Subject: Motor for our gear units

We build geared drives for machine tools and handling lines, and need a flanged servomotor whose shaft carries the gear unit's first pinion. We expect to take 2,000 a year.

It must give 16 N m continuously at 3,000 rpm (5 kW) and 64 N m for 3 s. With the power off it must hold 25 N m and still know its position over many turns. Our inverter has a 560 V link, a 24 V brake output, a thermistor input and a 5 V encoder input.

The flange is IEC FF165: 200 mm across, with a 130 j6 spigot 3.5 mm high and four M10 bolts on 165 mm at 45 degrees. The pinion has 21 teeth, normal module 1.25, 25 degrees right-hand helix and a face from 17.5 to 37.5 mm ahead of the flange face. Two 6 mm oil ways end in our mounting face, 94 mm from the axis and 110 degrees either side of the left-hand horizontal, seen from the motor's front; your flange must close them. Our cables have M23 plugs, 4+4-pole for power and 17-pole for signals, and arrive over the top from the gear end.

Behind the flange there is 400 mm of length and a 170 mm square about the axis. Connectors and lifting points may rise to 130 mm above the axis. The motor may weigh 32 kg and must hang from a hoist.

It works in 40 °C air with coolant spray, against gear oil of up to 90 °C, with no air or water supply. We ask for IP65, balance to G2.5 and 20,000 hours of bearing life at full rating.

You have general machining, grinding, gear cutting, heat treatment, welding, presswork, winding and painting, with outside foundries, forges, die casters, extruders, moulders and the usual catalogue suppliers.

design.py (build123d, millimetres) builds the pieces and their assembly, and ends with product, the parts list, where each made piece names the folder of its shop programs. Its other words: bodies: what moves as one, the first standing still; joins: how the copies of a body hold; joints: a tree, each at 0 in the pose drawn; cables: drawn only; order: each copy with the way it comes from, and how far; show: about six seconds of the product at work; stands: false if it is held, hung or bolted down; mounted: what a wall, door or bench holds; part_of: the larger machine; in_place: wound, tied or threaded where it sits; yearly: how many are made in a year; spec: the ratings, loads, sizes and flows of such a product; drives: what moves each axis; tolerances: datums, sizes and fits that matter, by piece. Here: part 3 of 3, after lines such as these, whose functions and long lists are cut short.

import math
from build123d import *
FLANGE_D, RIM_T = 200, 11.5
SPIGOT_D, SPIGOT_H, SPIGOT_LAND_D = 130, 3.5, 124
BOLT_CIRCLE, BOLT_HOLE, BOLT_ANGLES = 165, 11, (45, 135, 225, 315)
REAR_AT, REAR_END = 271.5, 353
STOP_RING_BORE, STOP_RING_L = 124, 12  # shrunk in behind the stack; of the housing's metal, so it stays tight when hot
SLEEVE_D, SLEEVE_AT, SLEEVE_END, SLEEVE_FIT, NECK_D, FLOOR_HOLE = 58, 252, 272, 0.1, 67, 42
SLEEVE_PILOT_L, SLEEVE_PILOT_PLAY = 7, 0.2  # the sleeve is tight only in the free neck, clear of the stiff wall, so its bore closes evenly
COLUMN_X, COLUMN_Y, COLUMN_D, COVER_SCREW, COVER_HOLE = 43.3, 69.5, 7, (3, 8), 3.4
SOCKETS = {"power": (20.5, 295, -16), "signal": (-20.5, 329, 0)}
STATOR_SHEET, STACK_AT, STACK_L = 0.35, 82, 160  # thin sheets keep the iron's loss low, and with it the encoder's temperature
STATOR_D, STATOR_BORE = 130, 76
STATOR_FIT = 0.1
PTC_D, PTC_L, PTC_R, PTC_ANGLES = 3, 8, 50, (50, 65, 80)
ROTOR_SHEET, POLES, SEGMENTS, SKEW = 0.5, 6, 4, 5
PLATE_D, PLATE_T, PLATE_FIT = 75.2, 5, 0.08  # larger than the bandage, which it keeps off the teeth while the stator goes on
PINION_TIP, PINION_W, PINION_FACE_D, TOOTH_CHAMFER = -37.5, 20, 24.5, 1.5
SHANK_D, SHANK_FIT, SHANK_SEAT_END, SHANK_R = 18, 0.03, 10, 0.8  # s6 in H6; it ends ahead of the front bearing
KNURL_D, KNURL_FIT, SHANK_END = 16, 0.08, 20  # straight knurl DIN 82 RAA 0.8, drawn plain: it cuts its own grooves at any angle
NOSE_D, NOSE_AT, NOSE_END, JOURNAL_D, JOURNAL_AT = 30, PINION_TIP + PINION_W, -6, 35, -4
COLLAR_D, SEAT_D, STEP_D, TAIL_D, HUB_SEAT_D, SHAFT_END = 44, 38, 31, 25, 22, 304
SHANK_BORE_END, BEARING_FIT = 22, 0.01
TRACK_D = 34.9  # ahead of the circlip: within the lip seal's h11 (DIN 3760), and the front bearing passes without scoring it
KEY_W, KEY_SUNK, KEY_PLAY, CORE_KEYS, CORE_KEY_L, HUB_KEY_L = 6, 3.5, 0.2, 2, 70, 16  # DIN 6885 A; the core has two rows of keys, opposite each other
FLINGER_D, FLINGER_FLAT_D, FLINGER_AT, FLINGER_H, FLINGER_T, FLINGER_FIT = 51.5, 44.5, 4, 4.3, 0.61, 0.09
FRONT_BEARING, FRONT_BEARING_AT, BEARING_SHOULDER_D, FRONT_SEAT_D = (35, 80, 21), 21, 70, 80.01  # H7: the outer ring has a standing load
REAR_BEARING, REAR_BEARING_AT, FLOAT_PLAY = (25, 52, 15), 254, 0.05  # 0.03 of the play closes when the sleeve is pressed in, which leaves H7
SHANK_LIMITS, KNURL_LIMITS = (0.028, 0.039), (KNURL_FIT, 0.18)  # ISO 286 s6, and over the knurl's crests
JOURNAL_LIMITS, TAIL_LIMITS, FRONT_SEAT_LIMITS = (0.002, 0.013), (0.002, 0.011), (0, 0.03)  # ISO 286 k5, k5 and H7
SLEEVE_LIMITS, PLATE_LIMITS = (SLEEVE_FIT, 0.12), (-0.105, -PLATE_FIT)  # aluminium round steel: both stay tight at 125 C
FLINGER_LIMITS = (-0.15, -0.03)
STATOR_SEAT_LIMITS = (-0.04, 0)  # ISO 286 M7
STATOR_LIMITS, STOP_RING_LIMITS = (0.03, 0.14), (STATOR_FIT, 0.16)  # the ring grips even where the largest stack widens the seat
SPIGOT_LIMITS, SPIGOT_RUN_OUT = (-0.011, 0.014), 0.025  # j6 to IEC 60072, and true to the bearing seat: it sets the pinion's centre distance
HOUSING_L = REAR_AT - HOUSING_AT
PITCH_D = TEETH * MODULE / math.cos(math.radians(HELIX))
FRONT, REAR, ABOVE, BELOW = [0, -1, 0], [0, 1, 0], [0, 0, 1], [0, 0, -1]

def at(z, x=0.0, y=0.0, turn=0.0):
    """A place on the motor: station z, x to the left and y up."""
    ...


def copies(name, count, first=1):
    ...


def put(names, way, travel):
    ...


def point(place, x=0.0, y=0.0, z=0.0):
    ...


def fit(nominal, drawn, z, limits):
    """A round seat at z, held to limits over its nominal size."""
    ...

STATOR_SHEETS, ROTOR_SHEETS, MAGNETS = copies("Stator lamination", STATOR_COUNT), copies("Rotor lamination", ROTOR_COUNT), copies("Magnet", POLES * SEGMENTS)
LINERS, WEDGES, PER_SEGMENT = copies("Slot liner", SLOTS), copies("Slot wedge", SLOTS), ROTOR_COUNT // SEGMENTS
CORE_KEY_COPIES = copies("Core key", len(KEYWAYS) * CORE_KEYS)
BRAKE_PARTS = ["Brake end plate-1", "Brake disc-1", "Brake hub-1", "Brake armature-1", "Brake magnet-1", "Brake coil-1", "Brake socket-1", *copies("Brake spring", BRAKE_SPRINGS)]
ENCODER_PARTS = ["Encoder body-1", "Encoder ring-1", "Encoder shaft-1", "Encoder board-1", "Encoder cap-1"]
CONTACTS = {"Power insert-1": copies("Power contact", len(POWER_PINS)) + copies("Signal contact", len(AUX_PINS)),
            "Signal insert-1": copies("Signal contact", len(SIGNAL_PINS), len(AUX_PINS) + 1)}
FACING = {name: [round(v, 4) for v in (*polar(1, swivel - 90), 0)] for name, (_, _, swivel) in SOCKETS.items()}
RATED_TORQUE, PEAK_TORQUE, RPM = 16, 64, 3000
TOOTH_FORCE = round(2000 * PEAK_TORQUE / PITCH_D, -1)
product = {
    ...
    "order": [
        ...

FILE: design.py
        {"group": "drive end", "steps": [
            {"put": ["Shaft-1"]}, put("Pinion-1", FRONT, 60),
            put("Balancing plate-1", REAR, 240), *[put(key, [-1 if k < CORE_KEYS else 1, 0, 0], 25) for k, key in enumerate(CORE_KEY_COPIES)],
            *[put(f"@segment {k + 1}", REAR, 230) for k in range(SEGMENTS)],
            put("Balancing plate-2", REAR, 70), {"put": ["Bandage-1"], "in_place": "wound"},
            put(["Rear bearing outer ring-1", "Rear bearing inner ring-1"], REAR, 55), put("Hub key-1", [-1, 0, 0], 35),
            # the rotor is balanced to ISO 21940 G2.5, with putty in both plates, and then stands on the shaft's tail in the press:
            # a sleeve through the flange's throat drives the bearing on by its inner ring, and no ball carries that force or the flinger's
            put("@flange", FRONT, 90),
            put("Shaft shim-1", FRONT, 65), put("Shaft circlip-1", FRONT, 65), put("Lip seal-1", FRONT, 60), put("Flinger-1", FRONT, 50)]},
        {"put": ["@drive end"]},
        {"group": "stator", "steps": [
            {"put": [STATOR_SHEETS[0]]}, *[put(sheet, REAR, 10) for sheet in STATOR_SHEETS[1:]],
            put(LINERS, REAR, 170), {"put": ["Winding-1"], "in_place": "wound"}, put(WEDGES, REAR, 195), put(copies("Thermistor", len(PTC_ANGLES)), REAR, 15),
            put("Stator housing-1", FRONT, 220), put("Stop ring-1", REAR, 35), {"put": ["Stator bond-1"], "in_place": "poured"},
            put("Dowel-1", FRONT, 15), put("Dowel-2", REAR, 15)]},
        # the rotor stands between centres, in the pinion and in the encoder's taper, while the stator goes over it
        put("@stator", REAR, 290),
        {"group": "rear", "steps": [{"put": ["Rear housing-1"]}, put("Bearing sleeve-1", FRONT, 25), put("Wave spring-1", FRONT, 25),
                                    put("Lead grommet-1", FRONT, 25), put(copies("Roof bush", 2), BELOW, 10), put("O-ring-2", FRONT, 25)]},
        put("@rear", REAR, 60),
        # the tie screws are tightened crosswise to 6 N m only: the warm housing stretches them further
        *[step for washer, screw in zip(copies("Sealing washer", 4), copies("Tie screw", 4)) for step in (put(washer, REAR, 80), put(screw, REAR, 350))],
        put("Earth washer-1", REAR, 75), put("Earth lug-1", REAR, 75), put("Earth washer-2", REAR, 75), put("Earth screw-1", REAR, 80),
        put(BRAKE_PARTS, REAR, 80), put("Hub circlip-1", REAR, 65), put("Varistor-1", REAR, 60),
        put("Encoder carrier-1", REAR, 50), put(copies("Brake screw", 4), REAR, 85),
        put(ENCODER_PARTS, REAR, 65), put("Encoder screw-1", REAR, 75), put(copies("Ring screw", 2), REAR, 45), put("Encoder plug-1", REAR, 30),
        put("Stator socket-1", REAR, 55), put(copies("Foot screw", 2), REAR, 45), put("Stator plug-1", REAR, 45), put("Brake plug-1", REAR, 55),
        put(copies("Socket seal", 2), ABOVE, 10), put(copies("Socket base", 2), ABOVE, 15), put(copies("Socket screw", 8), ABOVE, 20),
        *[step for k, (name, (insert, pins)) in enumerate(zip(SOCKETS, CONTACTS.items()), 1) for step in (
            {"group": f"{name} insert", "steps": [{"put": [insert, *["Earth spring-1"] * (name == "power")]}, put(pins, [-v for v in FACING[name]], 35)]},
            put([f"Socket elbow-{k}", f"Socket barrel-{k}"], ABOVE, 45), put(f"@{name} insert", FACING[name], 35))],
        {"group": "cover", "steps": [{"put": ["Rear cover-1"]}, put("Cover gasket-1", FRONT, 10)]}, put("@cover", REAR, 15), put(copies("Cover screw", 4), REAR, 20),
        put(copies("Eye bolt", 2), ABOVE, 45),

        {"group": "gasket", "steps": [{"put": ["Flange gasket-1"]}, put("Sealing bead-1", FRONT, 5)]}, put("@gasket", FRONT, 45),
    ],
    "show": [{"move": {"rotor": 90}, "seconds": 1}, {"move": {"rotor": -90}, "seconds": 1.5}, {"move": {"rotor": 720}, "seconds": 3.5}],
    "stands": False, "mounted": ["Flange shield-1"], "part_of": "geared servomotor",
    "tolerances": {
        "Pinion": {"features": [fit(SHANK_D, SHANK_D + SHANK_FIT, -PINION_TIP, SHANK_LIMITS),
                                fit(KNURL_D, KNURL_D + KNURL_FIT, (SHANK_SEAT_END + SHANK_END) / 2 - PINION_TIP, KNURL_LIMITS)]},
        "Shaft": {"features": [{"at": [SHANK_D / 2, 0, 0], "size": "H6"}, {"at": [KNURL_D / 2, 0, (SHANK_SEAT_END + SHANK_END) / 2], "size": "H8"},
                               fit(JOURNAL_D, JOURNAL_D + BEARING_FIT, FRONT_BEARING_AT + FRONT_BEARING[2] / 2, JOURNAL_LIMITS),
                               fit(TAIL_D, TAIL_D + BEARING_FIT, REAR_BEARING_AT + REAR_BEARING[2] / 2, TAIL_LIMITS)]},
        "Flange shield": {"features": [fit(FRONT_BEARING[1], FRONT_SEAT_D, FRONT_BEARING_AT + FRONT_BEARING[2] / 2, FRONT_SEAT_LIMITS),
                                       {**fit(SPIGOT_D, SPIGOT_D, -SPIGOT_H / 2, SPIGOT_LIMITS), "position": SPIGOT_RUN_OUT}]},
        "Stator housing": {"features": [fit(STATOR_D, STATOR_D, HOUSING_L / 2, STATOR_SEAT_LIMITS)]},
        "Stator lamination": {"features": [fit(STATOR_D, STATOR_D + STATOR_FIT, STATOR_SHEET / 2, STATOR_LIMITS)]},
        "Rear housing": {"features": [{"at": [SLEEVE_D / 2, 0, SLEEVE_AT + SLEEVE_PILOT_L - REAR_AT], "size": "H7"}]},
        "Bearing sleeve": {"features": [fit(SLEEVE_D, SLEEVE_D + SLEEVE_FIT, SLEEVE_PILOT_L, SLEEVE_LIMITS)]},
        "Balancing plate": {"features": [fit(SEAT_D, SEAT_D - PLATE_FIT, PLATE_T / 2, PLATE_LIMITS)]},
        "Flinger": {"features": [fit(TRACK_D, TRACK_D - FLINGER_FIT, FLINGER_H / 2, FLINGER_LIMITS)]},
        "Stop ring": {"features": [fit(STATOR_D, STATOR_D + STATOR_FIT, STOP_RING_L / 2, STOP_RING_LIMITS)]},
    },
    "spec": {"grams": 27000, "size": [FLANGE_D, round(REAR_END + 0.5 * COVER_SCREW[0] - PINION_TIP), None], "volts": 400, "watts": 5000, "ip": 65,
             "mates": [["Flange shield-1", f"PCD {BOLT_CIRCLE}"]],
             "loads": [{"joint": "rotor", "newton_metres": PEAK_TORQUE},
                       {"on": "Pinion-1", "newtons": TOOTH_FORCE, "way": BELOW, "at": point(at(PINION_TIP + PINION_W / 2, PITCH_D / 2))}]},
}
